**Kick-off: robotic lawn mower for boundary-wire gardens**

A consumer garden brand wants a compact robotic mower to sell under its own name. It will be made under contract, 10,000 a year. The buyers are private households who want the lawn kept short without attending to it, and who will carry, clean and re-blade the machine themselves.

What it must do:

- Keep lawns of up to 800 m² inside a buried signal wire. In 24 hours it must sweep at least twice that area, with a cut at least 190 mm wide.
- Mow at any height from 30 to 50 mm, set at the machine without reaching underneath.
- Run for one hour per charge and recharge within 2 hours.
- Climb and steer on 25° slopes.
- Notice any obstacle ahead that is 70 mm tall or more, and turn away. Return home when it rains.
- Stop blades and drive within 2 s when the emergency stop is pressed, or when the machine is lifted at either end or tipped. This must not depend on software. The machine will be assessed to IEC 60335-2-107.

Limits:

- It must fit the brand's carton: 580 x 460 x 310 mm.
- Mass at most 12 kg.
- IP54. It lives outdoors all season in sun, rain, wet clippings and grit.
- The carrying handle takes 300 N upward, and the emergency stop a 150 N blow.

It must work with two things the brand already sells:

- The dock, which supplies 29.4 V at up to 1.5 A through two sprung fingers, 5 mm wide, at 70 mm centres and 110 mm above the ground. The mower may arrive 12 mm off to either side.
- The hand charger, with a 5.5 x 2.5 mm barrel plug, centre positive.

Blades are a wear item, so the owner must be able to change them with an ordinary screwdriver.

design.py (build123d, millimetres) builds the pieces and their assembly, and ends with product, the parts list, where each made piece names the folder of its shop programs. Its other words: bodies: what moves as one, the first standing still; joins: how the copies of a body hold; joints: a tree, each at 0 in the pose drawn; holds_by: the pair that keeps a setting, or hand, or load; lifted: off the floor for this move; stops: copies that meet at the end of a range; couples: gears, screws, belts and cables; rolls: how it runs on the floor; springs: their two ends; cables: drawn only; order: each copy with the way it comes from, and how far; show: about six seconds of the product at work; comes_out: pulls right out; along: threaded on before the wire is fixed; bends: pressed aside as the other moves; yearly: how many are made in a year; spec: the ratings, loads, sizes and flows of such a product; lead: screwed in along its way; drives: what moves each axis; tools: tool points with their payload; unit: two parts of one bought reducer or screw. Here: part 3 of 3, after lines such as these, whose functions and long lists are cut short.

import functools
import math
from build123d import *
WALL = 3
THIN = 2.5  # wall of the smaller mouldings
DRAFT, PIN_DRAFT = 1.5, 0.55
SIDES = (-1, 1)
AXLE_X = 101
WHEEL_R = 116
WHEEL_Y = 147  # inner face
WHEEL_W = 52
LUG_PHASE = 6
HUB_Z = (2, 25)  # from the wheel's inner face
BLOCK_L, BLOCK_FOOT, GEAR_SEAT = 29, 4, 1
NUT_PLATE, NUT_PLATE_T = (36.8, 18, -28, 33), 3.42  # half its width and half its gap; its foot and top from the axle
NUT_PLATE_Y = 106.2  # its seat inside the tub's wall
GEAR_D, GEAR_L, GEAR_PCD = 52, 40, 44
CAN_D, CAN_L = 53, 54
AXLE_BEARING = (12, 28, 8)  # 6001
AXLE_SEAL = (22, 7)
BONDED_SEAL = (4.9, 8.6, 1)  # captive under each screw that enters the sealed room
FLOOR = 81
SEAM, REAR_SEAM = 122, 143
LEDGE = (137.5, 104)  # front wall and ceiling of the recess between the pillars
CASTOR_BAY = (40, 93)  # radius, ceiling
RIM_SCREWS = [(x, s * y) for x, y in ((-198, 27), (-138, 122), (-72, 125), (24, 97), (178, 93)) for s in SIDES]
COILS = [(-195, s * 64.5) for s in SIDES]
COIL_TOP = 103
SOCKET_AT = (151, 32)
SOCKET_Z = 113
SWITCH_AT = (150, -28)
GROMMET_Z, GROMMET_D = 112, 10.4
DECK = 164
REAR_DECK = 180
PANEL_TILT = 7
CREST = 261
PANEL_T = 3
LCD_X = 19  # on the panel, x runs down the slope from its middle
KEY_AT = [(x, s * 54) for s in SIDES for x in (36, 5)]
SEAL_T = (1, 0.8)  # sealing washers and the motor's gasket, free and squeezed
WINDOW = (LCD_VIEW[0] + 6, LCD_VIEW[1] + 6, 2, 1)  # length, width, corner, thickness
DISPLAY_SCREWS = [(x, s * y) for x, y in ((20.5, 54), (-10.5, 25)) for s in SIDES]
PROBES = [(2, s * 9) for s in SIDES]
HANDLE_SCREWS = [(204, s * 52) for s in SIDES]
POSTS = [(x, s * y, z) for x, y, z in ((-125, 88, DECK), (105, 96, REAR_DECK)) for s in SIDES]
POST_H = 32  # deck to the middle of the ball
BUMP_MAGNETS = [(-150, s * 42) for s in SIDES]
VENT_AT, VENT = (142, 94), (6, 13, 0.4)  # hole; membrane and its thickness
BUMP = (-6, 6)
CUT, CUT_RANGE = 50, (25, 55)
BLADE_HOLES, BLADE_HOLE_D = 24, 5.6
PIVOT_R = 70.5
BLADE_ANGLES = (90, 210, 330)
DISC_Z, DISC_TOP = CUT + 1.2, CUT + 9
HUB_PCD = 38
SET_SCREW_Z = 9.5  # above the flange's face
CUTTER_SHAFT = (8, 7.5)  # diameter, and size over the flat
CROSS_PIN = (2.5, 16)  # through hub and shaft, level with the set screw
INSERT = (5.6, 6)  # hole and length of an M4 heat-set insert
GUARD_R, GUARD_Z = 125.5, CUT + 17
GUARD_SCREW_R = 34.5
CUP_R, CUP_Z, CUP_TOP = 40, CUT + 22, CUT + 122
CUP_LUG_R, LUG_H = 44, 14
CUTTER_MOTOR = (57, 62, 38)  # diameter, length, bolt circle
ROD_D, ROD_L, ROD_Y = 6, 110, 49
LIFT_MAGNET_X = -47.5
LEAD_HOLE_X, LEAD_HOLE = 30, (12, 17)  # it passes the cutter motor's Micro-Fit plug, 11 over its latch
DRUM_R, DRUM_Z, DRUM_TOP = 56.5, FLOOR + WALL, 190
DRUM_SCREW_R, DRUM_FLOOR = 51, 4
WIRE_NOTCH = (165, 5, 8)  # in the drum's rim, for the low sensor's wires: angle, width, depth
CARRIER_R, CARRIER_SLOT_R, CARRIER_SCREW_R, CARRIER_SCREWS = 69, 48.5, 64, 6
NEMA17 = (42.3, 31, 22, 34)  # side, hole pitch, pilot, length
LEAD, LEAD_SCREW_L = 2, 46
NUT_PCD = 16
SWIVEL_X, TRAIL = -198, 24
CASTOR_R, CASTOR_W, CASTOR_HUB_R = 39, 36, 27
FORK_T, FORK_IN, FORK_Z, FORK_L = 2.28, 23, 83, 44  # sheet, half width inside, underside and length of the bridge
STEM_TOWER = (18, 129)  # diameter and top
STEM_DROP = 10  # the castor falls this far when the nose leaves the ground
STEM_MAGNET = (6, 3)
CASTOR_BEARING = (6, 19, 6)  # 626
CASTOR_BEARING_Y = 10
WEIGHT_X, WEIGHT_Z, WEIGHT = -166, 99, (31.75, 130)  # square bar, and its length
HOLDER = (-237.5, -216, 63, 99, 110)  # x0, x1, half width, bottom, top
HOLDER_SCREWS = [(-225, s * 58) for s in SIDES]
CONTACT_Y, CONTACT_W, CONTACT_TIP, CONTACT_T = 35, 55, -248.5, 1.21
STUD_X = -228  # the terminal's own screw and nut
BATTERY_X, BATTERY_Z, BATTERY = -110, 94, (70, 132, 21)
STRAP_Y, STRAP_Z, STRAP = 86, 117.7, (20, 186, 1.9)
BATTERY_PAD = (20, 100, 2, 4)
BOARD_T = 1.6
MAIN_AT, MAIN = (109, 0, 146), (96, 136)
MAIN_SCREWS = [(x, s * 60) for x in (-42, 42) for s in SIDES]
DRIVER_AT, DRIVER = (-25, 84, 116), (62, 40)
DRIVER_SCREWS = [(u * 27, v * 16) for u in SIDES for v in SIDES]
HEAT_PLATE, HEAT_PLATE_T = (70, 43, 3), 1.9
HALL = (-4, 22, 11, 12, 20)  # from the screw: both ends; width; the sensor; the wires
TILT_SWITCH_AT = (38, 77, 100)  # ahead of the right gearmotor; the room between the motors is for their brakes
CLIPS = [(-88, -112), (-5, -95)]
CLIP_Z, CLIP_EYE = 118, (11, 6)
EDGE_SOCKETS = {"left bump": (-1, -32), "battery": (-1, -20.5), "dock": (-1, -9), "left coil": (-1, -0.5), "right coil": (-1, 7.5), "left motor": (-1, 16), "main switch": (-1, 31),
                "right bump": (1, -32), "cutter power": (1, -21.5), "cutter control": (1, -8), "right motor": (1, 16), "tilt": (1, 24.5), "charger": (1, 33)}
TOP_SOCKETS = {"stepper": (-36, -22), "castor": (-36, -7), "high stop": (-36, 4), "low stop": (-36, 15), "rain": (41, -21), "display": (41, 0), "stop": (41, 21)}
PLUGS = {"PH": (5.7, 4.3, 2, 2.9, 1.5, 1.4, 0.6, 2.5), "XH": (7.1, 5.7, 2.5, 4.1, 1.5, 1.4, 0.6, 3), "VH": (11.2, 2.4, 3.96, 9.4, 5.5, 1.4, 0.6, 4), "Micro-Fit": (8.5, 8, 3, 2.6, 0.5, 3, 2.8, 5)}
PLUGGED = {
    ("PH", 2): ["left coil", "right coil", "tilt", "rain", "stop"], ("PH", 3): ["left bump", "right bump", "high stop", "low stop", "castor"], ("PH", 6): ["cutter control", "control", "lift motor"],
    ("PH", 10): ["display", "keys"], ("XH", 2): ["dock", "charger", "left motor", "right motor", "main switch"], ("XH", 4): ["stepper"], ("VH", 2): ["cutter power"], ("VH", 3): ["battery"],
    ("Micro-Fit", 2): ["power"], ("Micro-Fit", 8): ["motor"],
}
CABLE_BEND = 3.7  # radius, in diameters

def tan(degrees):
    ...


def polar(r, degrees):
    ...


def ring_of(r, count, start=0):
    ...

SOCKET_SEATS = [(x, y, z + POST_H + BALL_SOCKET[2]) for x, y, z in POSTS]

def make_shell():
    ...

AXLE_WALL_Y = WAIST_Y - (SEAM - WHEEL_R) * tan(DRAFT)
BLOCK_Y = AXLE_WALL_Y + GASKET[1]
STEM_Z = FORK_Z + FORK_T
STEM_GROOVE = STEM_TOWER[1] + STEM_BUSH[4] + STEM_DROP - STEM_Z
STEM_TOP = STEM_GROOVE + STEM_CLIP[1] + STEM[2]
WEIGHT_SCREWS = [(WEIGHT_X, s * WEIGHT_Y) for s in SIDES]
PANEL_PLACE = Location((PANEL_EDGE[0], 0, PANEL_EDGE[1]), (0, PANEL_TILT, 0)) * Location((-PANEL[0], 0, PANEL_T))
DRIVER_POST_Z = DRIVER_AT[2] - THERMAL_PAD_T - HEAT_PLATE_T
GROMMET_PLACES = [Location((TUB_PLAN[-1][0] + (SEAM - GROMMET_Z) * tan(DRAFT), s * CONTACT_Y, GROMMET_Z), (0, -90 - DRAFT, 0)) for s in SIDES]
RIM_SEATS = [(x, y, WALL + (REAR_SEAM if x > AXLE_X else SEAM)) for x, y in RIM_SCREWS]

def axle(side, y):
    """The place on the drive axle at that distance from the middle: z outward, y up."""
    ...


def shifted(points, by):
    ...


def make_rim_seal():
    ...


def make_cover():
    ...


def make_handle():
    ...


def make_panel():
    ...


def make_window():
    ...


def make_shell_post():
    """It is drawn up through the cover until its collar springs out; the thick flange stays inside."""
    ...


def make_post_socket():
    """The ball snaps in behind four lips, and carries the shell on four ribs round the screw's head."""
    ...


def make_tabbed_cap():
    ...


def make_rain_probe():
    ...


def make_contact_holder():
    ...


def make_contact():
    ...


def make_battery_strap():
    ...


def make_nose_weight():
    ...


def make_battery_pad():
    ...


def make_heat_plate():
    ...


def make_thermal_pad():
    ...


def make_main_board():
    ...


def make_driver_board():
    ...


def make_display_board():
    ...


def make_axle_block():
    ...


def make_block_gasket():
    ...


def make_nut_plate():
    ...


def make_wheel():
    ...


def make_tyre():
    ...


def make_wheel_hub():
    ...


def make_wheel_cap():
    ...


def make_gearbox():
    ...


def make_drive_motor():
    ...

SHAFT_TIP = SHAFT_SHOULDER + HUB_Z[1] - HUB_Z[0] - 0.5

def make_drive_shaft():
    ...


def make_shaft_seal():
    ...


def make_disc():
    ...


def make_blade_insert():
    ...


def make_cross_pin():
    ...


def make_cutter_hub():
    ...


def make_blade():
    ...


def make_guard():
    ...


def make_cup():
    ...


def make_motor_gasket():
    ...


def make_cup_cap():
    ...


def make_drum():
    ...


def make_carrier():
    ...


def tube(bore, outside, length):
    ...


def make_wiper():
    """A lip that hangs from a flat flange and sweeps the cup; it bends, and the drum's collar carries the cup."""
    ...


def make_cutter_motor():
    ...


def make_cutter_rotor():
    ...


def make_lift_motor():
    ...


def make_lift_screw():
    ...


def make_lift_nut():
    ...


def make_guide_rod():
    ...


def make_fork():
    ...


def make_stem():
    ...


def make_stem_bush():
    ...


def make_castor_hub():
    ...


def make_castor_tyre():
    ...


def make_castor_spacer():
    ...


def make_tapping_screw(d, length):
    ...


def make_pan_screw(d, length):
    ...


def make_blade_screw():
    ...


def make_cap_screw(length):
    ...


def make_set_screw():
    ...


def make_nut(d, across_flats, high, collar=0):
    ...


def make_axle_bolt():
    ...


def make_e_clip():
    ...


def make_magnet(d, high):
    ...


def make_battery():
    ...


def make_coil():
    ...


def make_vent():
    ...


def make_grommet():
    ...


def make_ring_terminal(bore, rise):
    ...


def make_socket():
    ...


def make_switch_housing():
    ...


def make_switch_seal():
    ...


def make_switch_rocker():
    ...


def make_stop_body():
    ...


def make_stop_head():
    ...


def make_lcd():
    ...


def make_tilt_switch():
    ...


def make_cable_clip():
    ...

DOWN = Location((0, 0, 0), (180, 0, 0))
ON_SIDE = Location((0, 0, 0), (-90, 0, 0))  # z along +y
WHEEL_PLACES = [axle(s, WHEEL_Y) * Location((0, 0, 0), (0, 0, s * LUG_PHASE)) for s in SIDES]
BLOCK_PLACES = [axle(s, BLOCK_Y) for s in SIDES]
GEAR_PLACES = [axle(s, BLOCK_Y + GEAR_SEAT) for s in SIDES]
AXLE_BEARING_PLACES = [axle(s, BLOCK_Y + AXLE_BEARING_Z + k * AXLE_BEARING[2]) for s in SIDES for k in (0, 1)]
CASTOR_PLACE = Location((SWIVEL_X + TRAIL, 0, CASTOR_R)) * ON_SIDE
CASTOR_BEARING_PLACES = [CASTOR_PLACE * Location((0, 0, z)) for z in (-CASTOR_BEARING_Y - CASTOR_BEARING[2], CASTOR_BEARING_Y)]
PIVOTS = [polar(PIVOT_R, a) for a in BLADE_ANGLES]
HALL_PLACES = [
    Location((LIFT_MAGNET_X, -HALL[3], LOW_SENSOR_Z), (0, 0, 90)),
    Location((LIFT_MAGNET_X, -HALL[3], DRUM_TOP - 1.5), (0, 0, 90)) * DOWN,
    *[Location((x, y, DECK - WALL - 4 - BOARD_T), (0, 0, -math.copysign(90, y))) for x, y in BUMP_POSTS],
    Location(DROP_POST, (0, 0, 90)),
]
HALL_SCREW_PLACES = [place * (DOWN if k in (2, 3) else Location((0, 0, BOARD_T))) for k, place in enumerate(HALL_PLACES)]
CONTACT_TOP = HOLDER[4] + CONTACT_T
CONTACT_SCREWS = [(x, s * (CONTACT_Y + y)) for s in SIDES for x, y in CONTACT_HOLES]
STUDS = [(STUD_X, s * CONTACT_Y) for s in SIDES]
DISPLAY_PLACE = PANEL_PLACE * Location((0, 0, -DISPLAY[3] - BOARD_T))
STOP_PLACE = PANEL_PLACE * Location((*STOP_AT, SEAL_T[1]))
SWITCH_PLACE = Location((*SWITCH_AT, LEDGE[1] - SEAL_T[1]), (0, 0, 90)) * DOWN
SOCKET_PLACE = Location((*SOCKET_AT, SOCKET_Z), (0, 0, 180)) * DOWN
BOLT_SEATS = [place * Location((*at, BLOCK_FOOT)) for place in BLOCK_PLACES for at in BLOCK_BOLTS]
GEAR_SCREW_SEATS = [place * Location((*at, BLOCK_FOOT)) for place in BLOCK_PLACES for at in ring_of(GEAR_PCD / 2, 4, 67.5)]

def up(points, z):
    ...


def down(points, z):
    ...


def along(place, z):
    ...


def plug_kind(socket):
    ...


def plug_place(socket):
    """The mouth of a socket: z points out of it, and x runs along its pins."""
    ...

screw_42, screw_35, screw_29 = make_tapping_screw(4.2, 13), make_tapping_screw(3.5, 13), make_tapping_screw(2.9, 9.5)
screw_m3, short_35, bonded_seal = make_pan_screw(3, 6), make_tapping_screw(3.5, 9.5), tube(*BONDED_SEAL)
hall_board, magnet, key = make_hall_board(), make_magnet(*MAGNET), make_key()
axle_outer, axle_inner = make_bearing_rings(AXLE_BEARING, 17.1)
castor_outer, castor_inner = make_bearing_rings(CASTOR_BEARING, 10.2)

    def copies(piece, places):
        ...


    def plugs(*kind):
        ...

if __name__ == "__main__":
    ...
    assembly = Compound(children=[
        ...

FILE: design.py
        make_rim_seal(),  # Rim seal-1
        make_cover(),  # Cover-1
        *copies(bonded_seal, [Location(at) for at in RIM_SEATS]),  # Cover screw seal
        *copies(screw_42, [along(Location(at), BONDED_SEAL[2]) for at in RIM_SEATS]),  # Cover screw
        make_handle(),  # Handle-1
        *copies(screw_35, down(HANDLE_SCREWS, REAR_SEAM - WALL)),  # Handle screw
        make_shell(),  # Shell-1
        *copies(make_shell_post(), [Location(at) for at in POSTS]),  # Shell post
        *copies(make_post_socket(), [Location((x, y, z + POST_H)) for x, y, z in POSTS]),  # Post socket
        *copies(short_35, [Location((x, y, z - THIN)) * DOWN for x, y, z in SOCKET_SEATS]),  # Post socket screw
        *copies(magnet, up(BUMP_MAGNETS, DECK + 4)),  # Shell magnet
        PANEL_PLACE * make_panel(),  # Panel-1
        PANEL_PLACE * Location((LCD_X, 0, -WINDOW[3])) * make_window(),  # Window-1
        *copies(key, [PANEL_PLACE * Location(at) for at in KEY_AT[:2]]),  # Menu key
        *copies(key, [PANEL_PLACE * Location(at) for at in KEY_AT[2:]]),  # Start key
        DISPLAY_PLACE * make_display_board(),  # Display board-1
        DISPLAY_PLACE * Location((LCD_X, 0, BOARD_T)) * make_lcd(),  # LCD-1
        *copies(screw_29, [DISPLAY_PLACE * place for place in down(DISPLAY_SCREWS, 0)]),  # Display screw
        STOP_PLACE * make_stop_body(),  # Stop button body-1
        STOP_PLACE * make_stop_head(),  # Stop button head-1
        along(STOP_PLACE, -sum(SEAL_T) / 2) * tube(16, 21.5, SEAL_T[0]),  # Stop button seal-1
        along(STOP_PLACE, -SEAL_T[1] - PANEL_T - 4) * make_nut(16, 19, 4),  # Stop button nut-1
        *copies(make_rain_probe(), up(PROBES, CREST + SEAL_T[1])),  # Rain probe
        *copies(tube(4, 8, SEAL_T[0]), up(PROBES, CREST - (SEAL_T[0] - SEAL_T[1]) / 2)),  # Probe seal
        Location((*VENT_AT, REAR_DECK)) * make_vent(),  # Vent-1
        *copies(make_ring_terminal(4.3, 1.7), down(PROBES, CREST - WALL)),  # Probe terminal
        *copies(make_nut(4, 7, 3.2), down(PROBES, CREST - WALL - 0.6)),  # Probe nut
        *copies(hall_board, HALL_PLACES),  # Hall board
        *copies(screw_29, HALL_SCREW_PLACES),  # Hall screw
        *copies(make_coil(), up(COILS, COIL_TOP)),  # Pickup coil
        *copies(make_tabbed_cap(), [*up(COILS, FLOOR), Location((*SOCKET_AT, LEDGE[1]))]),  # Tabbed cap
        SOCKET_PLACE * make_socket(),  # Charge socket-1
        Location((*SOCKET_AT, SOCKET_Z + THIN), (0, 0, 30)) * make_nut(12, 14, 4.3),  # Socket nut-1
        SWITCH_PLACE * make_switch_housing(),  # Main switch-1
        SWITCH_PLACE * make_switch_rocker(),  # Switch rocker-1
        along(SWITCH_PLACE, -sum(SEAL_T) / 2) * make_switch_seal(),  # Switch seal-1
        *copies(make_grommet(), GROMMET_PLACES),  # Grommet
        Location((0, 0, HOLDER[4])) * make_contact_holder(),  # Contact holder-1
        *copies(screw_35, up(HOLDER_SCREWS, SEAM)),  # Holder screw
        *copies(make_contact(), [Location((0, -CONTACT_Y, CONTACT_TOP)) * DOWN, Location((0, CONTACT_Y, HOLDER[4]))]),  # Contact
        *copies(make_pan_screw(3, 8), down(STUDS, HOLDER[4])),  # Terminal screw
        *copies(make_ring_terminal(3.2, 0.8), up(STUDS, CONTACT_TOP)),  # Contact terminal
        *copies(make_nut(3, 5.5, 2.4, 1.6), up(STUDS, CONTACT_TOP + 0.6)),  # Terminal nut
        *copies(screw_29, up(CONTACT_SCREWS, CONTACT_TOP)),  # Contact screw
        Location((WEIGHT_X, 0, WEIGHT_Z)) * make_nose_weight(),  # Nose weight-1
        *copies(make_tapping_screw(4.2, 45), up(WEIGHT_SCREWS, WEIGHT_Z + WEIGHT[0])),  # Weight screw
        Location((BATTERY_X, 0, BATTERY_Z)) * make_battery(),  # Battery-1
        Location((BATTERY_X, 0, STRAP_Z - BATTERY_PAD[3])) * make_battery_pad(),  # Battery pad-1
        Location((BATTERY_X, 0, STRAP_Z)) * make_battery_strap(),  # Battery strap-1
        *copies(short_35, up([(BATTERY_X, s * STRAP_Y) for s in SIDES], STRAP_Z + STRAP[2])),  # Strap screw
        Location(MAIN_AT) * make_main_board(),  # Main board-1
        *copies(make_tapping_screw(3.5, 19), up(shifted(MAIN_SCREWS, MAIN_AT), MAIN_AT[2] + BOARD_T)),  # Main board screw
        Location((*DRIVER_AT[:2], DRIVER_POST_Z)) * make_heat_plate(),  # Heat plate-1
        Location((*DRIVER_AT[:2], DRIVER_POST_Z + HEAT_PLATE_T)) * make_thermal_pad(),  # Thermal pad-1
        Location(DRIVER_AT) * make_driver_board(),  # Driver board-1
        *copies(make_tapping_screw(2.9, 13), up(shifted(DRIVER_SCREWS, DRIVER_AT), DRIVER_AT[2] + BOARD_T)),  # Driver screw
        Location(TILT_SWITCH_AT) * make_tilt_switch(),  # Tilt switch-1
        along(Location(TILT_SWITCH_AT), 1.5) * screw_29,  # Tilt switch screw-1
        *copies(make_cable_clip(), up(CLIPS, CLIP_Z)),  # Cable clip
        *copies(short_35, up(CLIPS, CLIP_Z + 2)),  # Clip screw
        *plugs("PH", 2),  # Plug PH 2
        *plugs("PH", 3),  # Plug PH 3
        *plugs("PH", 6),  # Plug PH 6
        *plugs("PH", 10),  # Plug PH 10
        *plugs("XH", 2),  # Plug XH 2
        *plugs("XH", 4),  # Plug XH 4
        *plugs("VH", 2),  # Plug VH 2
        *plugs("VH", 3),  # Plug VH 3
        *plugs("Micro-Fit", 2),  # Plug Micro Fit 2
        *plugs("Micro-Fit", 8),  # Plug Micro Fit 8
        *copies(make_axle_block(), BLOCK_PLACES),  # Axle block
        *copies(make_block_gasket(), [axle(s, AXLE_WALL_Y - 0.07) * Location((0, 0, 0), (DRAFT, 0, 0)) for s in SIDES]),  # Block gasket
        *copies(bonded_seal, BOLT_SEATS),  # Block bolt seal
        *copies(make_cap_screw(16), [along(place, BONDED_SEAL[2]) for place in BOLT_SEATS]),  # Block bolt
        *copies(make_nut_plate(), [along(axle(s, NUT_PLATE_Y) * Location((0, 0, 0), (PIN_DRAFT, 0, 0)), -NUT_PLATE_T) for s in SIDES]),  # Nut plate
        *copies(make_gearbox(), GEAR_PLACES),  # Gearbox
        *copies(make_drive_motor(), GEAR_PLACES),  # Drive motor

        *copies(make_drive_shaft(), [place * Location((0, 0, 0), (0, 0, s * LUG_PHASE)) for s, place in zip(SIDES, GEAR_PLACES)]),  # Drive shaft
        *copies(bonded_seal, GEAR_SCREW_SEATS),  # Gearbox screw seal
        *copies(make_cap_screw(10), [along(place, BONDED_SEAL[2]) for place in GEAR_SCREW_SEATS]),  # Gearbox screw
        *copies(axle_outer, AXLE_BEARING_PLACES),  # Axle bearing outer
        *copies(axle_inner, AXLE_BEARING_PLACES),  # Axle bearing inner
        *copies(make_shaft_seal(), [along(place, BLOCK_L - AXLE_SEAL[1]) for place in BLOCK_PLACES]),  # Shaft seal
        *copies(make_wheel_hub(), [along(place, HUB_Z[0]) for place in WHEEL_PLACES]),  # Wheel hub
        *copies(make_wheel(), WHEEL_PLACES),  # Wheel
        *copies(make_tyre(), WHEEL_PLACES),  # Tyre
        *copies(tube(5.3, 15, 1.2), [along(place, HUB_Z[1] + WALL) for place in WHEEL_PLACES]),  # Wheel washer
        *copies(make_pan_screw(5, 16), [along(place, HUB_Z[1] + WALL + 1.2) for place in WHEEL_PLACES]),  # Wheel screw
        *copies(make_wheel_cap(), [along(place, WHEEL_W - 1) for place in WHEEL_PLACES]),  # Wheel cap
        Location((0, 0, DRUM_Z)) * make_wiper(),  # Wiper-1
        Location((0, 0, DRUM_Z)) * make_drum(),  # Drum-1
        *copies(screw_35, down(ring_of(DRUM_SCREW_R, 4, 45), FLOOR)),  # Drum screw
        *copies(make_guide_rod(), up([(0, s * ROD_Y) for s in SIDES], DRUM_Z + DRUM_FLOOR)),  # Guide rod
        Location((0, 0, DRUM_TOP)) * make_carrier(),  # Carrier-1
        *copies(screw_35, up(ring_of(CARRIER_SCREW_R, CARRIER_SCREWS, 30), DRUM_TOP + WALL)),  # Carrier screw
        Location((0, 0, DRUM_TOP + WALL)) * make_lift_motor(),  # Lift motor-1
        Location((0, 0, DRUM_TOP + WALL)) * make_lift_screw(),  # Lead screw-1
        *copies(screw_m3, down([(u * NEMA17[1] / 2, v * NEMA17[1] / 2) for u in SIDES for v in SIDES], DRUM_TOP)),  # Lift motor screw
        Location((0, 0, CUP_TOP + WALL)) * make_lift_nut(),  # Lift nut-1
        *copies(screw_29, up(ring_of(NUT_PCD / 2, 4, 45), CUP_TOP + WALL + 3.5)),  # Nut screw
        Location((0, 0, CUP_TOP)) * make_cup_cap(),  # Cup cap-1
        Location((LIFT_MAGNET_X, 0, CUP_TOP)) * magnet,  # Lift magnet-1
        *copies(screw_35, up(ring_of(CUP_LUG_R, 3), CUP_TOP + WALL)),  # Cup screw
        Location((0, 0, CUP_Z)) * make_cup(),  # Cup-1
        Location((0, 0, CUP_Z + WALL - sum(SEAL_T) / 2)) * make_motor_gasket(),  # Motor gasket-1
        Location((0, 0, CUP_Z + WALL)) * make_cutter_motor(),  # Cutter motor-1
        Location((0, 0, CUP_Z + WALL)) * make_cutter_rotor(),  # Cutter rotor-1
        *copies(make_pan_screw(4, 10), down(ring_of(CUTTER_MOTOR[2] / 2, 4, 45), CUP_Z)),  # Cutter motor screw
        Location((0, 0, GUARD_Z)) * make_guard(),  # Guard-1
        *copies(screw_35, down(ring_of(GUARD_SCREW_R, 4), CUP_Z - THIN)),  # Guard screw
        Location((0, 0, DISC_TOP)) * make_cutter_hub(),  # Cutter hub-1
        Location((CUTTER_SHAFT[1] - CUTTER_SHAFT[0] / 2 + 6, 0, DISC_TOP + SET_SCREW_Z), (0, 90, 0)) * make_set_screw(),  # Set screw-1
        along(Location((0, 0, DISC_TOP + SET_SCREW_Z)) * ON_SIDE, CROSS_PIN[1] / 2) * make_cross_pin(),  # Cross pin-1
        Location((0, 0, DISC_Z)) * make_disc(),  # Disc-1
        *copies(screw_m3, down([polar(HUB_PCD / 2, a) for a in BLADE_ANGLES], DISC_TOP - WALL + 1)),  # Disc screw
        *copies(make_blade_insert(), down(PIVOTS, DISC_Z)),  # Blade insert
        *copies(make_blade(), [Location((*polar(PIVOT_R + BLADE_HOLES / 2, a), CUT), (0, 0, a)) for a in BLADE_ANGLES]),  # Blade
        *copies(make_blade_screw(), down(PIVOTS, CUT)),  # Blade screw
        *copies(make_stem_bush(), [Location((SWIVEL_X, 0, CASTOR_BAY[1])) * DOWN, Location((SWIVEL_X, 0, STEM_TOWER[1]))]),  # Stem bush
        Location((SWIVEL_X, 0, STEM_Z)) * make_stem(),  # Stem-1
        Location((SWIVEL_X, 0, STEM_Z + STEM_TOP - STEM_MAGNET[1])) * make_magnet(*STEM_MAGNET),  # Stem magnet-1
        Location((SWIVEL_X, 0, STEM_Z + STEM_GROOVE), (0, 0, 180)) * make_e_clip(),  # Stem clip-1
        Location((SWIVEL_X, 0, FORK_Z)) * make_fork(),  # Fork-1
        Location((SWIVEL_X, 0, FORK_Z)) * DOWN * make_nut(8, 13, 4),  # Stem nut-1
        CASTOR_PLACE * make_castor_hub(),  # Castor hub-1
        CASTOR_PLACE * make_castor_tyre(),  # Castor tyre-1
        *copies(castor_outer, CASTOR_BEARING_PLACES),  # Castor bearing outer
        *copies(castor_inner, CASTOR_BEARING_PLACES),  # Castor bearing inner
        along(CASTOR_PLACE, -CASTOR_BEARING_Y) * tube(6.2, 10, 2 * CASTOR_BEARING_Y),  # Castor sleeve-1
        *copies(make_castor_spacer(), [along(CASTOR_PLACE * turn, CASTOR_BEARING_Y + CASTOR_BEARING[2]) for turn in (DOWN, Location())]),  # Castor spacer
        along(CASTOR_PLACE * DOWN, FORK_IN + FORK_T) * make_axle_bolt(),  # Castor bolt-1
        along(CASTOR_PLACE, FORK_IN + FORK_T) * make_nut(6, 10, 5.2, 1.8),  # Castor nut-1
    ])


def some(name, *numbers):
    """The names of copies 1 to n of a piece, or of those from the first number to the second."""
    first, last = numbers if len(numbers) == 2 else (1, numbers[0])
    return [f"{name}-{k}" for k in range(first, last + 1)]


def made(name, material, finish, **more):
    return {"folder": name.lower().replace(" ", "_"), "material": material, "finish": finish, **more}


def bought(name, material, finish, grams, **more):
    return {"bought": name, "material": material, "finish": finish, "grams": grams, **more}


def tapped(d, pitch, points, z0, z1, male=False):
    return [{"male": male, "d": d, "pitch": pitch, "from": [*at, z0], "to": [*at, z1]} for at in points]


def put(names, way=None, travel=30):
    step = {"put": [names] if isinstance(names, str) else names}
    return {**step, "from": list(way), "travel": travel} if way else step


def group(name, *steps):
    return {"group": name, "steps": list(steps)}


def bearing(name, k):
    return [f"{name} bearing outer-{k}", f"{name} bearing inner-{k}"]


def sealed(name, first, last, way, travel):
    """The steps for screws that come with a captive sealing washer."""
    return [step for k in range(first, last + 1) for step in (group(f"{name} {k}", put(f"{name}-{k}"), put(f"{name} seal-{k}", [-v for v in way], 20)), put(f"@{name} {k}", way, travel))]


def drive_steps(k, side):
    out, inward = (0, side, 0), (0, -side, 0)
    return [
        # A tubular anvil backs the inner rings through the seal's empty seat while the shaft goes in; the seal follows, greased, over a fitting sleeve
        group(f"drive {k}", put(f"Axle block-{k}"), put(bearing("Axle", 2 * k), inward), put(bearing("Axle", 2 * k - 1), inward),
              put([f"Gearbox-{k}", f"Drive motor-{k}", f"Drive shaft-{k}"], inward, 70), *sealed("Gearbox screw", 4 * k - 3, 4 * k, out, 45), put(f"Shaft seal-{k}", out, 45), put(f"Block gasket-{k}", inward, 110)),
        put(f"Nut plate-{k}", ABOVE, 75), put(f"@drive {k}", out, 140), *sealed("Block bolt", 4 * k - 3, 4 * k, out, 45),
    ]


def contact_steps(k):
    return [group(f"contact {k}", put(f"Contact-{k}"), put(f"Terminal screw-{k}", BELOW, 15), put(f"Contact terminal-{k}", ABOVE, 15), put(f"Terminal nut-{k}", ABOVE, 15)), put(f"@contact {k}", ABOVE, 15)]


def wheel_steps(k, side):
    out = (0, side, 0)
    return [put(f"Wheel hub-{k}", out), group(f"wheel {k}", put(f"Wheel-{k}"), put(f"Tyre-{k}", out, 60)), put(f"@wheel {k}", out, 60), put(f"Wheel washer-{k}", out), put(f"Wheel screw-{k}", out, 45), put(f"Wheel cap-{k}", out, 15)]


def wheel_body(k):
    return [f"{name}-{k}" for name in ("Drive shaft", "Wheel hub", "Wheel", "Tyre", "Wheel washer", "Wheel screw", "Wheel cap")] + some("Axle bearing inner", 2 * k - 1, 2 * k)


def plug_name(kind):
    return f"Plug {kind[0].replace('-', ' ')} {kind[1]}"


def plug_in(*sockets):
    """The step that pushes plugs into sockets that face one way."""
    names = [f"{plug_name(plug_kind(socket))}-{PLUGGED[plug_kind(socket)].index(socket) + 1}" for socket in sockets]
    return put(names, [round(v, 4) for v in Plane(plug_place(sockets[0])).z_dir], 10)


def spot(place, x=0, y=0, z=0):
    return tuple(round(v, 2) for v in (place * Location((x, y, z))).position)


ABOVE, BELOW = (0, 0, 1), (0, 0, -1)
OUT_OF_PANEL = (math.sin(math.radians(PANEL_TILT)), 0, math.cos(math.radians(PANEL_TILT)))
UNDER_PANEL = tuple(-v for v in OUT_OF_PANEL)
MATT, GLOSS, RUBBER = "#2c2c2e plastic", "#060607 gloss plastic", "#2a2a2a rubber"
GEARMOTOR = "planetary gear motor 53 mm, brushed, 24 V 1.6 A, 56 rpm, 4 N m, 12 mm shaft"
CUTTER = "brushless motor 57 mm, 24 V 85 W, 3000 rpm, with Hall sensors, thermal cut-out, two sealed bearings and a cross-drilled shaft"
STEPPER = "lead screw stepper motor 17 x 34, Tr8 x 2, 46 long, 0.6 A"
STOP = "emergency stop button 16 mm, 28 mm head, twist release, 2 NC, IP65"
ROCKER = "sealed rocker switch 21 x 15, 1-pole, 30 V 10 A"
SOCKET = "DC barrel socket, panel 5.5 x 2.5, M12, 30 V 5 A"
MIDDLE = [(0, 0)]
HALL_WIRES = ("red", "yellow", "black")


def lead(d, colour, *corners, on_deck=0):
    """A cable along corners, each of them rounded; its last on_deck points ride with the cutter."""
    points = [Vector(p) for p in corners]
    ways = [(b - a).normalized() for a, b in zip(points, points[1:])]
    marks = [(points[0], ways[0])]
    for here, come, go in zip(points[1:], ways, ways[1:]):
        leg = CABLE_BEND * d * tan(come.get_angle(go) / 2)
        marks += [(here - come * leg, come), (here + go * leg, go)] if leg > 0.1 else [(here, go)]
    marks.append((points[-1], ways[-1]))
    through = [["deck" if len(marks) - k <= on_deck else "chassis", [round(v, 2) for v in at], [round(v, 3) for v in way]] for k, (at, way) in enumerate(marks)]
    return {"d": d, "finish": f"{colour} plastic", "through": through}


def wires(colours, *corners, lean=-1):
    """Thin wires that are tied side by side along one way."""
    steps = [0.85 * (k - (len(colours) - 1) / 2) for k in range(len(colours))]
    ends = (0, len(corners) - 1)
    return [lead(1.1, colour, *[Vector(at) + Vector(step, lean * step, 0 if k in ends else step) for k, at in enumerate(corners)]) for colour, step in zip(colours, steps)]


def out_of(socket, *more, aside=(0, 0)):
    """A lead's way from its contacts in the socket through the plug, and on to points that far out."""
    return [tuple(Vector(spot(plug_place(socket), z=z)) + Vector(aside)) for z in (-0.8 * PLUGS[plug_kind(socket)[0]][0], 1.2, *more)]


def from_edge(name, reach, pin_x=0):
    """Out of a socket on the main board's edge, as far as |y| = reach."""
    return out_of(name, reach - MAIN[1] / 2, aside=(pin_x, 0))


def doubling_back(name, pin_x, z):
    """Out of an edge socket and round under the board, at height z."""
    way = from_edge(name, 82, pin_x)
    return [*way, (*way[-1][:2], z)]


def into_top(name, z, pin_y=0):
    """Down from height z into an upright plug."""
    return out_of(name, z - plug_place(name).position.Z, aside=(0, pin_y))[::-1]


def through_clips(inner, upper):
    """One of four places in the two clips along the left wall."""
    (x0, y0), (x1, y1) = CLIPS
    dy, z = CLIP_EYE[0] + 1.7 * inner, CLIP_Z + CLIP_EYE[1] + 1.7 * upper
    return [(x1 + 38, y1 + dy, z), (x1 - 15, y1 + dy, z), (x0 + 18, y0 + dy, z), (x0 - 48 + 2 * inner, y0 + dy, z)]


def harness():
    cables, motor_end, motor_top = [], BLOCK_Y + GEAR_SEAT - GEAR_L - CAN_L - 2, WHEEL_R + 17
    battery_x, contact_x, over_weight = BATTERY_X + BATTERY[0] / 2, STUD_X + 11.5, WEIGHT_Z + WEIGHT[0] + 4
    for k, d, colour in ((-1, 2.4, "red"), (0, 1.1, "white"), (1, 2.4, "black")):  # the white wire is the pack's thermistor
        cables.append(lead(d, colour, *from_edge("battery", 85.5 + 2.4 * k, 4 * k), (45, -77 - 2.4 * k, 134), (-20, -70 - 2.4 * k, 118), (-58, -52 - 2.4 * k, 107), (battery_x, -52 - 2.4 * k, 107)))
    for k, left, right in ((-1, "red", "black"), (1, "black", "red")):  # pairs: the front wire, then the rear one
        start, tab = doubling_back("main switch", 1.25 * k, 132), SWITCH_AT[1] + 3.5 - 3.5 * k
        cables.append(lead(1.8, "red", *start, (start[0][0], tab - 14, 124), (SWITCH_AT[0] - 2.4, tab, LEDGE[1] + 18)))
        start, tab = doubling_back("charger", 1.25 * k, 134), SOCKET_AT[1] - 2 + 2 * k  # red to the centre pin, black to the sleeve
        cables.append(lead(1.8, right, *start, (start[0][0], tab + 12, 131), (SOCKET_AT[0] - 1.1, tab, SOCKET_Z + 17)))
        across_nose = [(-157, -76, over_weight), (-157, 20, over_weight), (-172, CONTACT_Y, over_weight), (-189, CONTACT_Y, over_weight)] if k > 0 else [(-176, -80, 116), (-189, -66, GROMMET_Z)]
        cables.append(lead(1.8, left, *from_edge("dock", 91 + 1.5 * k, 1.25 * k), (68, -91 - 1.5 * k, 146 + 2 * k), *through_clips(1, k), *across_nose, (-189, k * CONTACT_Y, GROMMET_Z), (contact_x, k * CONTACT_Y, GROMMET_Z)))
        cables.append(lead(1.8, right, *from_edge("cutter power", DRIVER_AT[1] + 1.5 * k, 2 * k), *into_top("power", 151, 1.5 * k)))
        for side, name, colour in ((-1, "left motor", left), (1, "right motor", right)):
            start, y, x = doubling_back(name, 1.25 * k, 135), side * (6 - 1.25 * k), AXLE_X - 1.25 * k
            cables.append(lead(1.8, colour, *start, (start[0][0], y, motor_top), (x, y, motor_top), (x, side * motor_end, motor_top)))
        # The cover's leads lie in loops under the console, so that it can be lifted and unplugged.
        loop = [(104 + k, 66 + k, 184), (104 + k, -50 + k, 184), (134 - k, -50 + k, 184), (134 - k, TOP_SOCKETS["stop"][1] + k, 184)]
        cables.append(lead(1.4, "yellow", spot(STOP_PLACE, 3.5, 3.5 * k, -32), spot(STOP_PLACE, 3.5, 3.5 * k, -43), *loop, *into_top("stop", 184, k)))
        x, y = PROBES[k > 0]
        loop = [(60, -64 + k, 218), (94 - k, -64 + k, 175), (94 - k, 50 + k, 175), (126 + k, 50 + k, 175), (126 + k, TOP_SOCKETS["rain"][1] + k, 175)]
        cables.append(lead(1.4, "blue", (x + 11.5, y, CREST - WALL - 1.7), (x + 17, y, CREST - WALL - 1.7), (40, -30 + k, 248), *loop, *into_top("rain", 175, k)))
    for side, name in zip(SIDES, ("left", "right")):
        x, y, z = spot(HALL_PLACES[2 + (side > 0)], HALL[4])
        loop = [(-128, side * 74, 140), (-130, side * 54, 136), (-78, side * 40, 134), (-78, side * 18, 134), (x, side * 18, 138)]  # over the battery, for lifting the cover
        cables += wires(HALL_WIRES, *from_edge(f"{name} bump", 78), (-10, side * 64, 154), (-48, side * 50, 147), *loop, (x, y, z - 14), (x, y, z))
        coil, high = COILS[side > 0], over_weight + 4 if side > 0 else 122
        across_nose = [(-174, -76, high), (-174, 45, high)] * (side > 0)
        cables.append(lead(2.5, "black", *from_edge(f"{name} coil", 97.5 + 1.6 * side), (68, -97.5 - 1.6 * side, 144 + 2 * side), *through_clips(-1, side), *across_nose, (*coil, high), (*coil, COIL_TOP)))
    notch, (tilt_x, tilt_y, tilt_z) = WIRE_NOTCH[0], spot(Location(TILT_SWITCH_AT), 13, 0, 12)  # the top of the tilt switch's case
    low, high, drop = spot(HALL_PLACES[0], HALL[4], 0, BOARD_T), spot(HALL_PLACES[1], HALL[4]), spot(HALL_PLACES[4], HALL[4], 0, BOARD_T)
    round_drum = [(*polar(68, a), 168) for a in (notch, 135, 105, 75, 45)]
    return cables + [
        *wires(("white", "black"), *from_edge("tilt", 98), (tilt_x, 98, 150), (tilt_x, 98, tilt_z + 11), (tilt_x, tilt_y, tilt_z + 11), (tilt_x, tilt_y, tilt_z)),
        lead(3.5, "grey", *from_edge("cutter control", 93), (60, 91, 143), (20, 82, 141), *into_top("control", 140)),
        lead(3.5, "white", *out_of("lift motor", 21), *into_top("stepper", 214)),
        *wires(HALL_WIRES, low, (*polar(53, notch), 146), (*polar(53, notch), DRUM_TOP - 5), (*polar(68, notch), DRUM_TOP - 5), *round_drum, *into_top("low stop", 168)),
        *wires(HALL_WIRES, drop, (*drop[:2], 155), (-170, 4, 147), (-90, -4, 147), (*polar(68, -notch), 153), *[(x, -y, z) for x, y, z in round_drum[1:]], *into_top("castor", 168), lean=1),
        *wires(HALL_WIRES, high, (-47.5, 12, 195), (-45, 16, 207), (-25, 28, 207), (28, 28, 207), *into_top("high stop", 206)),
        lead(4.5, "grey", *out_of("keys", 21), (83, 56, 212), (117, 56, 208), (116, -56, 204), (150, -56, 198), *into_top("display", 198)),
        lead(6, "black", *into_top("motor", 141)[::-1], (-52, 58, 166), (-52, 58, 242), (LEAD_HOLE_X, 0, 242), (LEAD_HOLE_X, 0, 158), (20, 0, CUP_Z + WALL + CUTTER_MOTOR[1]), on_deck=4),
    ]


product = {
    "name": "Robotic lawn mower",
    "yearly": 10000,
    "pieces": {
        **{name: made(name, *rest) for name, *rest in [
            ("Tub", "ABS", MATT), ("Cover", "ASA", MATT), ("Handle", "ABS", MATT), ("Shell", "ASA", GLOSS), ("Panel", "ASA", MATT), ("Window", "PC", "clear"),
            ("Shell post", "rubber EPDM", RUBBER), ("Post socket", "acetal (POM)", "black plastic"), ("Tabbed cap", "rubber EPDM", RUBBER), ("Contact holder", "ABS", MATT), ("Contact", "stainless steel 304", "stainless steel"),
            ("Nose weight", "mild steel S235", "zinc steel"), ("Battery pad", "foam", "black foam"), ("Battery strap", "galvanised steel DX51D", "zinc steel"), ("Heat plate", "aluminium 5052-H32", "aluminium"), ("Thermal pad", "silicone", "grey rubber"),
            ("Main board", "FR4", "green"), ("Driver board", "FR4", "green"), ("Display board", "FR4", "green"), ("Hall board", "FR4", "green"),
            ("Axle block", "PA6-GF30", MATT), ("Block gasket", "rubber EPDM", RUBBER), ("Wheel hub", "sintered stainless steel", "stainless steel"), ("Wheel", "PP", GLOSS), ("Tyre", "rubber EPDM", RUBBER), ("Wheel cap", "PP", GLOSS),
            ("Wiper", "rubber EPDM", RUBBER), ("Motor gasket", "rubber EPDM", RUBBER), ("Drum", "PA6-GF30", MATT), ("Carrier", "PA6-GF30", "#45464a plastic"), ("Cup", "PA6-GF30", MATT), ("Cup cap", "PA6-GF30", MATT),
            ("Guard", "PP-GF30", MATT), ("Disc", "PA6-GF30", MATT), ("Blade", "stainless steel 420", "stainless steel"),
            ("Fork", "structural steel S355", "zinc steel"), ("Castor hub", "PP", "#c8c8c8 plastic"), ("Castor tyre", "rubber EPDM", "#969696 rubber"), ("Castor spacer", "PA6-GF30", "#b4b4b4 plastic")]},
        "Menu key": made("Key", "silicone", "#9a9a9a rubber"),
        "Start key": made("Key", "silicone", "#35a08a rubber"),
        "Rain probe": made("Rain probe", "stainless steel 304", "stainless steel", threads=tapped(4, 0.7, MIDDLE, -1, -12, True)),
        "Nut plate": made("Nut plate", "mild steel S235", "zinc steel"),
        "Cutter hub": made("Cutter hub", "aluminium 6061-T6", "aluminium"),
        "Stem": made("Stem", "stainless steel 303", "stainless steel"),
        # Screws and nuts are stainless. Wheel, disc and set screws, the motors' screws, the blocks' bolts and the stem's nut go on with threadlock.
        **{name: {"bought": size, "finish": "blackened steel" if name == "Handle screw" else "stainless steel"} for size, names in {
            "TAPPING 4.2x13": ["Cover screw"], "TAPPING 4.2x45": ["Weight screw"],
            "TAPPING 3.5x13": ["Handle screw", "Holder screw", "Drum screw", "Carrier screw", "Cup screw", "Guard screw"],
            "TAPPING 3.5x19": ["Main board screw"],
            "TAPPING 3.5x9.5": ["Clip screw", "Strap screw", "Post socket screw"],
            "TAPPING 2.9x9.5": ["Display screw", "Hall screw", "Contact screw", "Tilt switch screw", "Nut screw"],
            "TAPPING 2.9x13": ["Driver screw"],
            "ISO4762 M4x16": ["Block bolt"], "ISO4762 M4x10": ["Gearbox screw"], "ISO4026 M4x6": ["Set screw"], "ISO4017 M6x60": ["Castor bolt"],
            "ISO7045 M3x6": ["Lift motor screw", "Disc screw"], "ISO7045 M3x8": ["Terminal screw"], "ISO7045 M4x10": ["Cutter motor screw"], "ISO7045 M5x16": ["Wheel screw"],
            "ISO4032 M4": ["Probe nut"], "ISO4035 M8": ["Stem nut"], "ISO10511 M3": ["Terminal nut"], "ISO7040 M6": ["Castor nut"], "DIN6799 8": ["Stem clip"],
        }.items() for name in names},
        "Blade insert": bought("heat-set insert M4 x 6, knurled, for a 5.6 hole", "brass", "brass", 0.8, threads=tapped(4, 0.7, MIDDLE, 0, -INSERT[1])),
        "Cross pin": bought("slotted spring pin ISO 8752 2.5 x 16, heavy duty, 4.38 kN", "stainless spring steel 301", "stainless steel", 0.4, flexible=True),
        "Stem bush": bought("flanged plain bush 10 x 12 x 10, flange 18, plastic", "filled pa6 with solid lubricant", "dark grey plastic", 0.7),
        "Stem magnet": {"bought": "MAGNET 6x3"},
        **{name: {"bought": "MAGNET 8x3"} for name in ("Shell magnet", "Lift magnet")},
        **{f"{name} seal": bought("self-centring bonded sealing washer M4, 4.9 x 8.6 x 1, with an NBR lip", "stainless steel 304", "stainless steel", 0.25) for name in ("Cover screw", "Block bolt", "Gearbox screw")},
        **{f"{name} bearing {ring}": bought(f"ball bearing {number}-2RS, sealed, {size[0]} x {size[1]} x {size[2]}", "bearing steel 100Cr6", "steel", grams)
           for name, number, size, *rings in (("Axle", 6001, AXLE_BEARING, 15, 7), ("Castor", 626, CASTOR_BEARING, 6, 2.4)) for ring, grams in zip(("outer", "inner"), rings)},
        **{plug_name(kind): bought(f"keyed crimp plug {kind[0]}, {kind[1]} ways", "PA6", "black plastic" if kind[0] == "Micro-Fit" else "white plastic", round(0.04 * kind[1] * PLUGS[kind[0]][-1], 1)) for kind in PLUGGED},
        "Vent": bought("self-adhesive acoustic vent 13 mm, water-repellent polyester", "PET", "white plastic", 0.1),
        "Stop button seal": bought("flat sealing washer 16 x 21.5 x 1, EPDM", "rubber EPDM", RUBBER, 0.2),
        "Probe seal": bought("flat sealing washer 4 x 8 x 1, EPDM", "rubber EPDM", RUBBER, 0.05),
        "Rim seal": bought("silicone foam cord 2.8 x 3.5, joined to a ring", "foam", "grey rubber", 8),
        "LCD": bought("graphic LCD module 128 x 64, serial, with backlight, 3.3 V", "glass", "#b9b98a plastic", 45),
        "Stop button body": bought(STOP, "PA6", "yellow plastic", 10, threads=tapped(16, 1, MIDDLE, -0.5, -10, True)),
        "Stop button head": bought(STOP, "PA6", "#d8323c plastic", 5),
        "Stop button nut": bought(STOP, "PA6", "grey plastic", 1.5, threads=tapped(16, 1, MIDDLE, 0, 4)),
        "Probe terminal": bought("ring terminal M4, bare", "copper", "tin", 0.6),
        "Contact terminal": bought("ring terminal M3, tinned, with adhesive heat-shrink over the crimp", "copper", "tin", 0.5),
        "Pickup coil": bought("pickup coil 100 mH on a ferrite drum 14 x 15", "ferrite and copper", "black plastic", 11),
        "Charge socket": bought(SOCKET, "PA6", "black plastic", 2.6, threads=tapped(12, 1, MIDDLE, 0, -14, True)),
        "Socket nut": bought(SOCKET, "brass", "nickel", 2, threads=tapped(12, 1, MIDDLE, 0, 4.3)),
        "Main switch": bought(ROCKER, "PA6", "black plastic", 3),
        "Switch rocker": bought(ROCKER, "PA6", "black plastic", 1),
        "Switch seal": bought("flat gasket for a 21 x 15 rocker switch, 1 thick, EPDM", "rubber EPDM", RUBBER, 0.1),
        "Grommet": bought("rubber grommet for an 8 mm hole and a 2 mm wire, 3 mm panel", "rubber EPDM", RUBBER, 0.5),
        "Battery": bought("lithium-ion battery pack 7S1P 18650, 25.9 V 2.2 Ah, power cells, with 15 A protection board and thermistor", "cells in PVC sleeve", "#2a62b8 plastic", 370),
        "Tilt switch": bought("damped tilt switch 30 degrees, closed when upright, metal case, 30 V 100 mA", "steel", "nickel", 9),
        "Cable clip": bought("nylon P-clip 10 mm", "PA6", "white plastic", 1),
        "Gearbox": bought(GEARMOTOR, "steel and zinc", "black paint", 480, threads=tapped(4, 0.7, ring_of(GEAR_PCD / 2, 4, 67.5), 0, -10)),
        "Drive motor": bought(GEARMOTOR, "steel", "black paint", 520),
        "Drive shaft": bought(GEARMOTOR, "stainless steel 420", "steel", 60, threads=tapped(5, 0.8, MIDDLE, SHAFT_TIP, SHAFT_TIP - 15)),
        "Shaft seal": bought("rotary shaft seal 12 x 22 x 7, type AS, NBR", "rubber NBR", "black rubber", 4),
        "Wheel washer": bought("large washer M5, ISO 7093", "stainless steel 304", "stainless steel", 1.5),
        "Guide rod": bought("ground shaft 6 h6 x 110, hardened stainless", "stainless steel 420", "steel", 24),
        "Lift motor": bought(STEPPER, "steel and aluminium", "black paint", 214, threads=tapped(3, 0.5, [(u * NEMA17[1] / 2, v * NEMA17[1] / 2) for u in SIDES for v in SIDES], 0, 4.5)),
        "Lead screw": bought(STEPPER, "stainless steel 304", "steel", 25),
        "Lift nut": bought(STEPPER, "brass", "brass", 12),
        "Cutter motor": bought(CUTTER, "steel and aluminium", "aluminium", 540, threads=tapped(4, 0.7, ring_of(CUTTER_MOTOR[2] / 2, 4, 45), 0, 8)),
        "Cutter rotor": bought(CUTTER, "steel", "steel", 180),
        "Blade screw": bought("mower blade screw M4, cross head, shoulder 5.4 x 1.2, with threadlock", "stainless steel 304", "zinc steel", 1.6, threads=tapped(4, 0.7, MIDDLE, CUT - DISC_Z, -7.2, True)),
        "Castor sleeve": bought("spacer sleeve 6.2 x 10 x 20", "steel", "zinc steel", 7.5),
    },
    "bodies": {
        "chassis": ["Tub-1"],
        "shell": ["Shell-1", *some("Shell magnet", 2), *some("Post socket", 4), *some("Post socket screw", 4)],
        "left wheel": wheel_body(1),
        "right wheel": wheel_body(2),
        "deck": ["Cup-1", "Cup cap-1", "Motor gasket-1", "Cutter motor-1", "Guard-1", "Lift nut-1", "Lift magnet-1", *some("Nut screw", 4), *some("Cup screw", 3), *some("Cutter motor screw", 4), *some("Guard screw", 4)],
        "lead screw": ["Lead screw-1"],
        "cutter": ["Cutter rotor-1", "Cutter hub-1", "Set screw-1", "Cross pin-1", "Disc-1", *some("Disc screw", 3), *some("Blade insert", 3), *some("Blade screw", 3)],
        **{f"blade {k}": [f"Blade-{k}"] for k in (1, 2, 3)},
        "fork": ["Fork-1", "Stem-1", "Stem nut-1", "Stem clip-1", "Stem magnet-1", "Castor bolt-1", "Castor nut-1", "Castor sleeve-1", *some("Castor bearing inner", 2), *some("Castor spacer", 2)],
        "castor": ["Castor hub-1", "Castor tyre-1", *some("Castor bearing outer", 2)],
        "stop button": ["Stop button head-1"],
        "rocker": ["Switch rocker-1"],
        "socket cap": ["Tabbed cap-3"],
    },
    "joins": [
        ["Panel-1", "Cover-1", "glue"], ["Window-1", "Panel-1", "glue"], ["LCD-1", "Display board-1", "solder"], ["Battery pad-1", "Battery strap-1", "glue"], ["Main switch-1", "Tub-1", "snap"],
        ["Vent-1", "Cover-1", "glue"], ["Lift magnet-1", "Cup cap-1", "glue"], ["Stem magnet-1", "Stem-1", "glue"], ["Cross pin-1", "Cutter hub-1", "press"], ["Cross pin-1", "Cutter rotor-1", "press"],
        *[[name, "Drum-1", "press"] for name in some("Guide rod", 2)],
        *[[tyre, core, "press"] for tyre, core in (("Castor tyre-1", "Castor hub-1"), ("Tyre-1", "Wheel-1"), ("Tyre-2", "Wheel-2"))],  # stretched on between two flanges
        *[[name, "Panel-1", "snap"] for name in some("Menu key", 2) + some("Start key", 2)],
        *[[name, "Cover-1", "snap"] for name in some("Shell post", 4)],
        *[[name, "Shell-1", "glue"] for name in some("Shell magnet", 2)],
        *[[name, "Tub-1", "glue"] for name in some("Pickup coil", 2)],
        *[[name, "Tub-1", "press"] for name in some("Tabbed cap", 2) + some("Stem bush", 2)],
        *[[name, "Tub-1", "snap"] for name in some("Grommet", 2)],
        *[[name, "Disc-1", "press"] for name in some("Blade insert", 3)],  # knurled, and pressed in hot
        *[[name, "Castor hub-1", "press"] for name in some("Castor bearing outer", 2)],
        *[[f"Shaft seal-{k}", f"Axle block-{k}", "press"] for k in (1, 2)],
        *[[f"Wheel cap-{k}", f"Wheel-{k}", "snap"] for k in (1, 2)],
        *[[f"Axle bearing outer-{k}", f"Axle block-{(k + 1) // 2}", "press"] for k in (1, 2, 3, 4)],
        *[[f"Axle bearing inner-{k}", f"Drive shaft-{(k + 1) // 2}", "press"] for k in (1, 2, 3, 4)],  # a push fit on the h6 shaft, with retaining compound
    ],
    "joints": [
        *[{"name": name, "type": "hinge", "on": "chassis", "moves": name, "at": [AXLE_X, s * WHEEL_Y, WHEEL_R], "axis": [0, -1, 0]} for name, s in zip(("left wheel", "right wheel"), SIDES)],
        {"name": "lift", "type": "slide", "on": "chassis", "moves": "deck", "at": [0, 0, CUP_TOP], "axis": [0, 0, 1], "range": [v - CUT for v in CUT_RANGE]},
        {"name": "lead screw", "type": "hinge", "on": "chassis", "moves": "lead screw", "at": [0, 0, DRUM_TOP], "axis": [0, 0, 1]},
        {"name": "cutter", "type": "hinge", "on": "deck", "moves": "cutter", "at": [0, 0, CUP_Z], "axis": [0, 0, 1]},
        *[{"name": f"blade {k}", "type": "hinge", "on": "cutter", "moves": f"blade {k}", "at": [*at, CUT], "axis": [0, 0, 1], "holds_by": "load"} for k, at in enumerate(PIVOTS, 1)],
        # The mower's weight holds the stem up in its bushes; when the nose leaves the ground, the castor drops on to its clip
        {"name": "swivel", "type": "turn-slide", "on": "chassis", "moves": "fork", "at": [SWIVEL_X, 0, CASTOR_BAY[1]], "axis": [0, 0, 1], "range": {"slide": [-STEM_DROP, 0]}, "holds_by": "load", "lifted": True},
        {"name": "castor", "type": "hinge", "on": "fork", "moves": "castor", "at": [SWIVEL_X + TRAIL, 0, CASTOR_R], "axis": [0, -1, 0]},
        # The shell has no guide: its rubber posts let it give as far sideways as fore and aft
        {"name": "bumper", "type": "slide", "on": "chassis", "moves": "shell", "at": [0, 0, DECK + POST_H], "axis": [1, 0, 0], "range": list(BUMP)},
        {"name": "stop", "type": "slide", "on": "chassis", "moves": "stop button", "at": spot(STOP_PLACE), "axis": UNDER_PANEL, "range": [0, 4.2]},
        {"name": "main switch", "type": "hinge", "on": "chassis", "moves": "rocker", "at": spot(SWITCH_PLACE, z=1), "axis": [-1, 0, 0], "range": [0, 20]},
        {"name": "socket cap", "type": "slide", "on": "chassis", "moves": "socket cap", "at": [*SOCKET_AT, LEDGE[1]], "axis": BELOW, "range": [0, 40], "comes_out": True, "holds_by": ["Tabbed cap-3", "Tub-1"]},
    ],
    "stops": [
        {"joint": "lift", "at": CUT_RANGE[0] - CUT, "between": ["Cup-1", "Drum-1"]}, {"joint": "lift", "at": CUT_RANGE[1] - CUT, "between": ["Cup cap-1", "Carrier-1"]},
        {"joint": "swivel.slide", "at": 0, "between": ["Stem-1", "Stem bush-1"]}, {"joint": "swivel.slide", "at": -STEM_DROP, "between": ["Stem clip-1", "Stem bush-2"]},
        *[{"joint": "bumper", "at": end, "between": ["Shell-1", "Cover-1"]} for end in BUMP],
    ],
    "springs": [{"copy": name, "from": ["chassis", [x, y, z]], "to": ["shell", [x, y, z + POST_H]]} for name, (x, y, z) in zip(some("Shell post", 4), POSTS)],
    "bends": [["Wiper-1", "Cup-1"]],
    "couples": [{"follows": "lead screw", "drive": "lift", "ratio": -360 / LEAD, "between": ["Lead screw-1", "Lift nut-1"], "unit": True}],
    "drives": [
        *[{"joint": name, "by": [f"Gearbox-{k}", f"Drive shaft-{k}"], "rated": 4, "peak": 7.5, "speed": 336} for k, name in enumerate(("left wheel", "right wheel"), 1)],
        {"joint": "cutter", "by": ["Cutter motor-1", "Cutter rotor-1"], "rated": 0.2, "peak": 0.27, "speed": 18000},
        {"joint": "lift", "by": ["Lift motor-1", "Lead screw-1"], "rated": 80, "peak": 120, "speed": 3},
    ],
    "tools": [{"on": "Disc-1", "at": [0, 0, CUT], "payload_kg": 0}],
    "rolls": {"along": [-1, 0, 0], "wheels": [["left wheel", "Tyre-1"], ["right wheel", "Tyre-2"], ["castor", "Castor tyre-1"]]},
    # Rails: battery 25.9 V (29.4 full), 9.9 A with every drive at its limit, through a 15 A fuse; motor rail 25.9 V, 9.6 A, through a soft-start transistor and a 16 A relay;
    #   control 25.9 V, 0.3 A, through a 2 A fuse and the main switch; 5 V, 1 A from a step-down converter, which the charger feeds too; 3.3 V, 0.4 A from a regulator.
    # Charging: 29.4 V, 1.5 A from dock or socket, each behind its own diode, through a shunt, a transistor that is off until the processor allows it, and a 3 A fuse. The pack's thermistor goes to an analogue input.
    # Wheel motors: one DRV8870 each, limited to 2.9 A by a shunt that the processor reads to find a blocked wheel, on a red and a black 0.34 mm2 wire.
    # Cutter motor: three MOSFET half bridges on the driver board, 3.5 A peak; fed by two 0.75 mm2 wires; phases and Hall sensors in one 8-core lead.
    #   A 6-core lead keeps the driver's 5 V alive from the control rail; its commands are open-drain, pulled up to that 5 V, and an open line brakes.
    # Lift stepper: A4988 module, 0.6 A, 4-core lead. Two linear Hall sensors give the ends of its travel, each on three wires to an analogue input.
    # Stop button and tilt switch, two wires each: in series with the relay's coil and the soft-start transistor's drive, so either opens both. The processor reads the motor rail for a welded contact.
    # Castor drop: a linear Hall sensor over the stem's magnet, on three wires. At 4 mm of drop, or with a broken wire, a comparator releases the relay without software.
    #   Raised by the handle alone, the castor stays down: the processor releases the relay when the gyroscope's pitch rises with both wheels running free.
    # Brake: the released relay lays the motor rail on 2.2 ohm, which stops the blades in about 1.2 s and brakes both wheels through their bridges' diodes.
    # Bump: two linear Hall sensors in the cover, three wires each to an analogue input. Pickup coils: screened leads to the loop amplifier.
    # Rain probes: one wire each to an analogue input. Display board with LCD and keys: 10-core lead.
    "cables": harness(),
    "order": [
        put("Tub-1"),
        put(some("Grommet", 2), (-1, 0, 0), 12), put(some("Pickup coil", 2), BELOW), put("Charge socket-1", BELOW, 35), put("Socket nut-1", ABOVE, 20), put(some("Tabbed cap", 3), BELOW, 15),
        put("Switch seal-1", BELOW), put(["Main switch-1", "Switch rocker-1"], BELOW), put("Stem bush-1", BELOW, 20), put("Stem bush-2", ABOVE, 20),
        put("Tilt switch-1", ABOVE, 60), put("Tilt switch screw-1", ABOVE),
        *drive_steps(1, -1), *drive_steps(2, 1),
        put("Heat plate-1", ABOVE, 60), put("Thermal pad-1", ABOVE, 60), put("Driver board-1", ABOVE, 60), put(some("Driver screw", 4), ABOVE), plug_in("power", "control"),
        put("Wiper-1", ABOVE, 80),
        group("drum", put("Drum-1"), put("Hall board-1", ABOVE, 60), put("Hall screw-1", ABOVE, 70)),
        put("@drum", ABOVE, 80), put(some("Drum screw", 4), BELOW), put(some("Guide rod", 2), ABOVE, 110),
        put("Main board-1", ABOVE, 60), put(some("Main board screw", 4), ABOVE),
        group("cup cap", put("Cup cap-1"), put("Lift magnet-1", ABOVE, 10), put("Lift nut-1", ABOVE, 20), put(some("Nut screw", 4), ABOVE, 20)),
        group("cup", put("Cup-1"), put("Motor gasket-1", ABOVE, 110), put(["Cutter motor-1", "Cutter rotor-1"], ABOVE, 130), put(some("Cutter motor screw", 4), BELOW), put("@cup cap", ABOVE), put(some("Cup screw", 3), ABOVE)),
        group("carrier", put("Carrier-1"), put("Hall board-2", BELOW, 15), put("Hall screw-2", BELOW, 20), put(["Lift motor-1", "Lead screw-1"], ABOVE, 65), put(some("Lift motor screw", 4), BELOW, 20)),
        # The lift is screwed together on the bench, the cutter's lead is passed up through it, and it goes down on the rods as one
        group("lift", put("@cup"), {**put("@carrier", ABOVE, 40), "lead": LEAD, "at": [0, 0, DRUM_TOP]}),
        put("@lift", ABOVE, 150), put(some("Carrier screw", CARRIER_SCREWS), ABOVE), plug_in("lift motor"), plug_in("motor"),

        group("castor wheel", put("Castor hub-1"), put("Castor tyre-1", (0, 1, 0), 40), put(bearing("Castor", 1), (0, -1, 0), 15), put("Castor sleeve-1", (0, 1, 0)), put(bearing("Castor", 2), (0, 1, 0), 15),
              put("Castor spacer-1", (0, -1, 0), 10), put("Castor spacer-2", (0, 1, 0), 10)),
        group("castor", put("Fork-1"), put("Stem-1", ABOVE, 15), put("Stem nut-1", BELOW, 60), put("Stem magnet-1", ABOVE, 10), put("@castor wheel", BELOW, 60), put("Castor bolt-1", (0, -1, 0), 65), put("Castor nut-1", (0, 1, 0), 15)),
        put("@castor", BELOW, 75), put("Stem clip-1", (1, 0, 0), 14), put("Hall board-5", ABOVE), put("Hall screw-5", ABOVE), put("Nose weight-1", ABOVE, 60), put(some("Weight screw", 2), ABOVE, 60),
        group("contacts", put("Contact holder-1"), *contact_steps(1), *contact_steps(2), put(some("Contact screw", 4), ABOVE, 20)),
        put("@contacts", (-1, 0, 0), 30), put(some("Holder screw", 2), ABOVE),
        put("Battery-1", ABOVE, 60), group("strap", put("Battery strap-1"), put("Battery pad-1", BELOW, 10)), put("@strap", ABOVE), put(some("Strap screw", 2), ABOVE),
        put(some("Cable clip", 2), ABOVE), put(some("Clip screw", 2), ABOVE),
        group("display", put("Display board-1"), put("LCD-1", OUT_OF_PANEL, 15)),
        group("panel", put("Panel-1"), put("Window-1", OUT_OF_PANEL, 10), put(some("Menu key", 2) + some("Start key", 2), UNDER_PANEL, 15), put("Stop button seal-1", OUT_OF_PANEL, 10),
              put(["Stop button body-1", "Stop button head-1"], OUT_OF_PANEL, 40),
              put("Stop button nut-1", UNDER_PANEL, 35), put("@display", UNDER_PANEL), put(some("Display screw", 4), UNDER_PANEL, 20), plug_in("keys")),
        group("cover", put("Cover-1"), put(["Vent-1", *some("Probe seal", 2)], ABOVE, 10), put(some("Rain probe", 2), ABOVE, 20), put(some("Probe terminal", 2), BELOW, 160), put(some("Probe nut", 2), BELOW, 160), put(some("Hall board", 3, 4), BELOW, 45),
              put(some("Hall screw", 3, 4), BELOW, 45), put(some("Shell post", 4), BELOW, 90), put("@panel", OUT_OF_PANEL, 45)),
        put("Rim seal-1", ABOVE, 120), plug_in(*TOP_SOCKETS), *[plug_in(*[name for name, (edge, _) in EDGE_SOCKETS.items() if edge == side]) for side in SIDES],
        put("@cover", ABOVE, 120), *sealed("Cover screw", 1, len(RIM_SCREWS), ABOVE, 60), put("Handle-1", BELOW, 80), put(some("Handle screw", 2), BELOW),
        *wheel_steps(1, -1), *wheel_steps(2, 1),
        put("Cutter hub-1", BELOW), put("Cross pin-1", (0, 1, 0), 25), put("Set screw-1", (1, 0, 0), 25), put("Guard-1", BELOW), put(some("Guard screw", 4), BELOW),
        group("disc", put("Disc-1"), put(some("Blade insert", 3), BELOW, 12)), put("@disc", BELOW), put(some("Disc screw", 3), BELOW, 20), put(some("Blade", 3), BELOW, 20), put(some("Blade screw", 3), BELOW, 20),
        group("shell", put("Shell-1"), put(some("Shell magnet", 2), BELOW, 120), put(some("Post socket", 4), BELOW, 170), put(some("Post socket screw", 4), BELOW, 170)), put("@shell", ABOVE, 240),
    ],
    "show": [
        {"move": {"lift": -20, "cutter": 720}, "seconds": 1.5},
        {"move": {"roll": 450, "cutter": 3600}, "seconds": 2.5, "steady": True},
        {"move": {"bumper": BUMP[1], "cutter": 3960}, "seconds": 0.3},
        {"move": {"bumper": 0, "swivel.turn": 180, "roll": 250, "cutter": 5400}, "seconds": 1.2},
        {"move": {"lift": 5, "swivel.turn": 360, "roll": 350, "cutter": 6120}, "seconds": 1.5},
    ],
    # 85 W is the cutter's rating. All drives take 162 W at their rated load and 256 W at their limits; an hour's run on 57 Wh means 55 W on average.
    "spec": {"grams": 10000, "size": [506, 400, 276], "volts": 25.9, "watts": 85, "ip": 54, "run_hours": 1, "loads": [
        {"on": "Handle-1", "newtons": 300, "way": ABOVE},  # three times its weight
        {"on": "Castor tyre-1", "newtons": 150, "way": [1, 0, 1]},  # both wheels push it against a kerb
        {"on": "Stop button body-1", "newtons": 150, "way": UNDER_PANEL},
        {"on": "Guard-1", "newtons": 70, "way": [1, 0, 0]},  # the tyres' whole grip, against a stone
    ]},
}
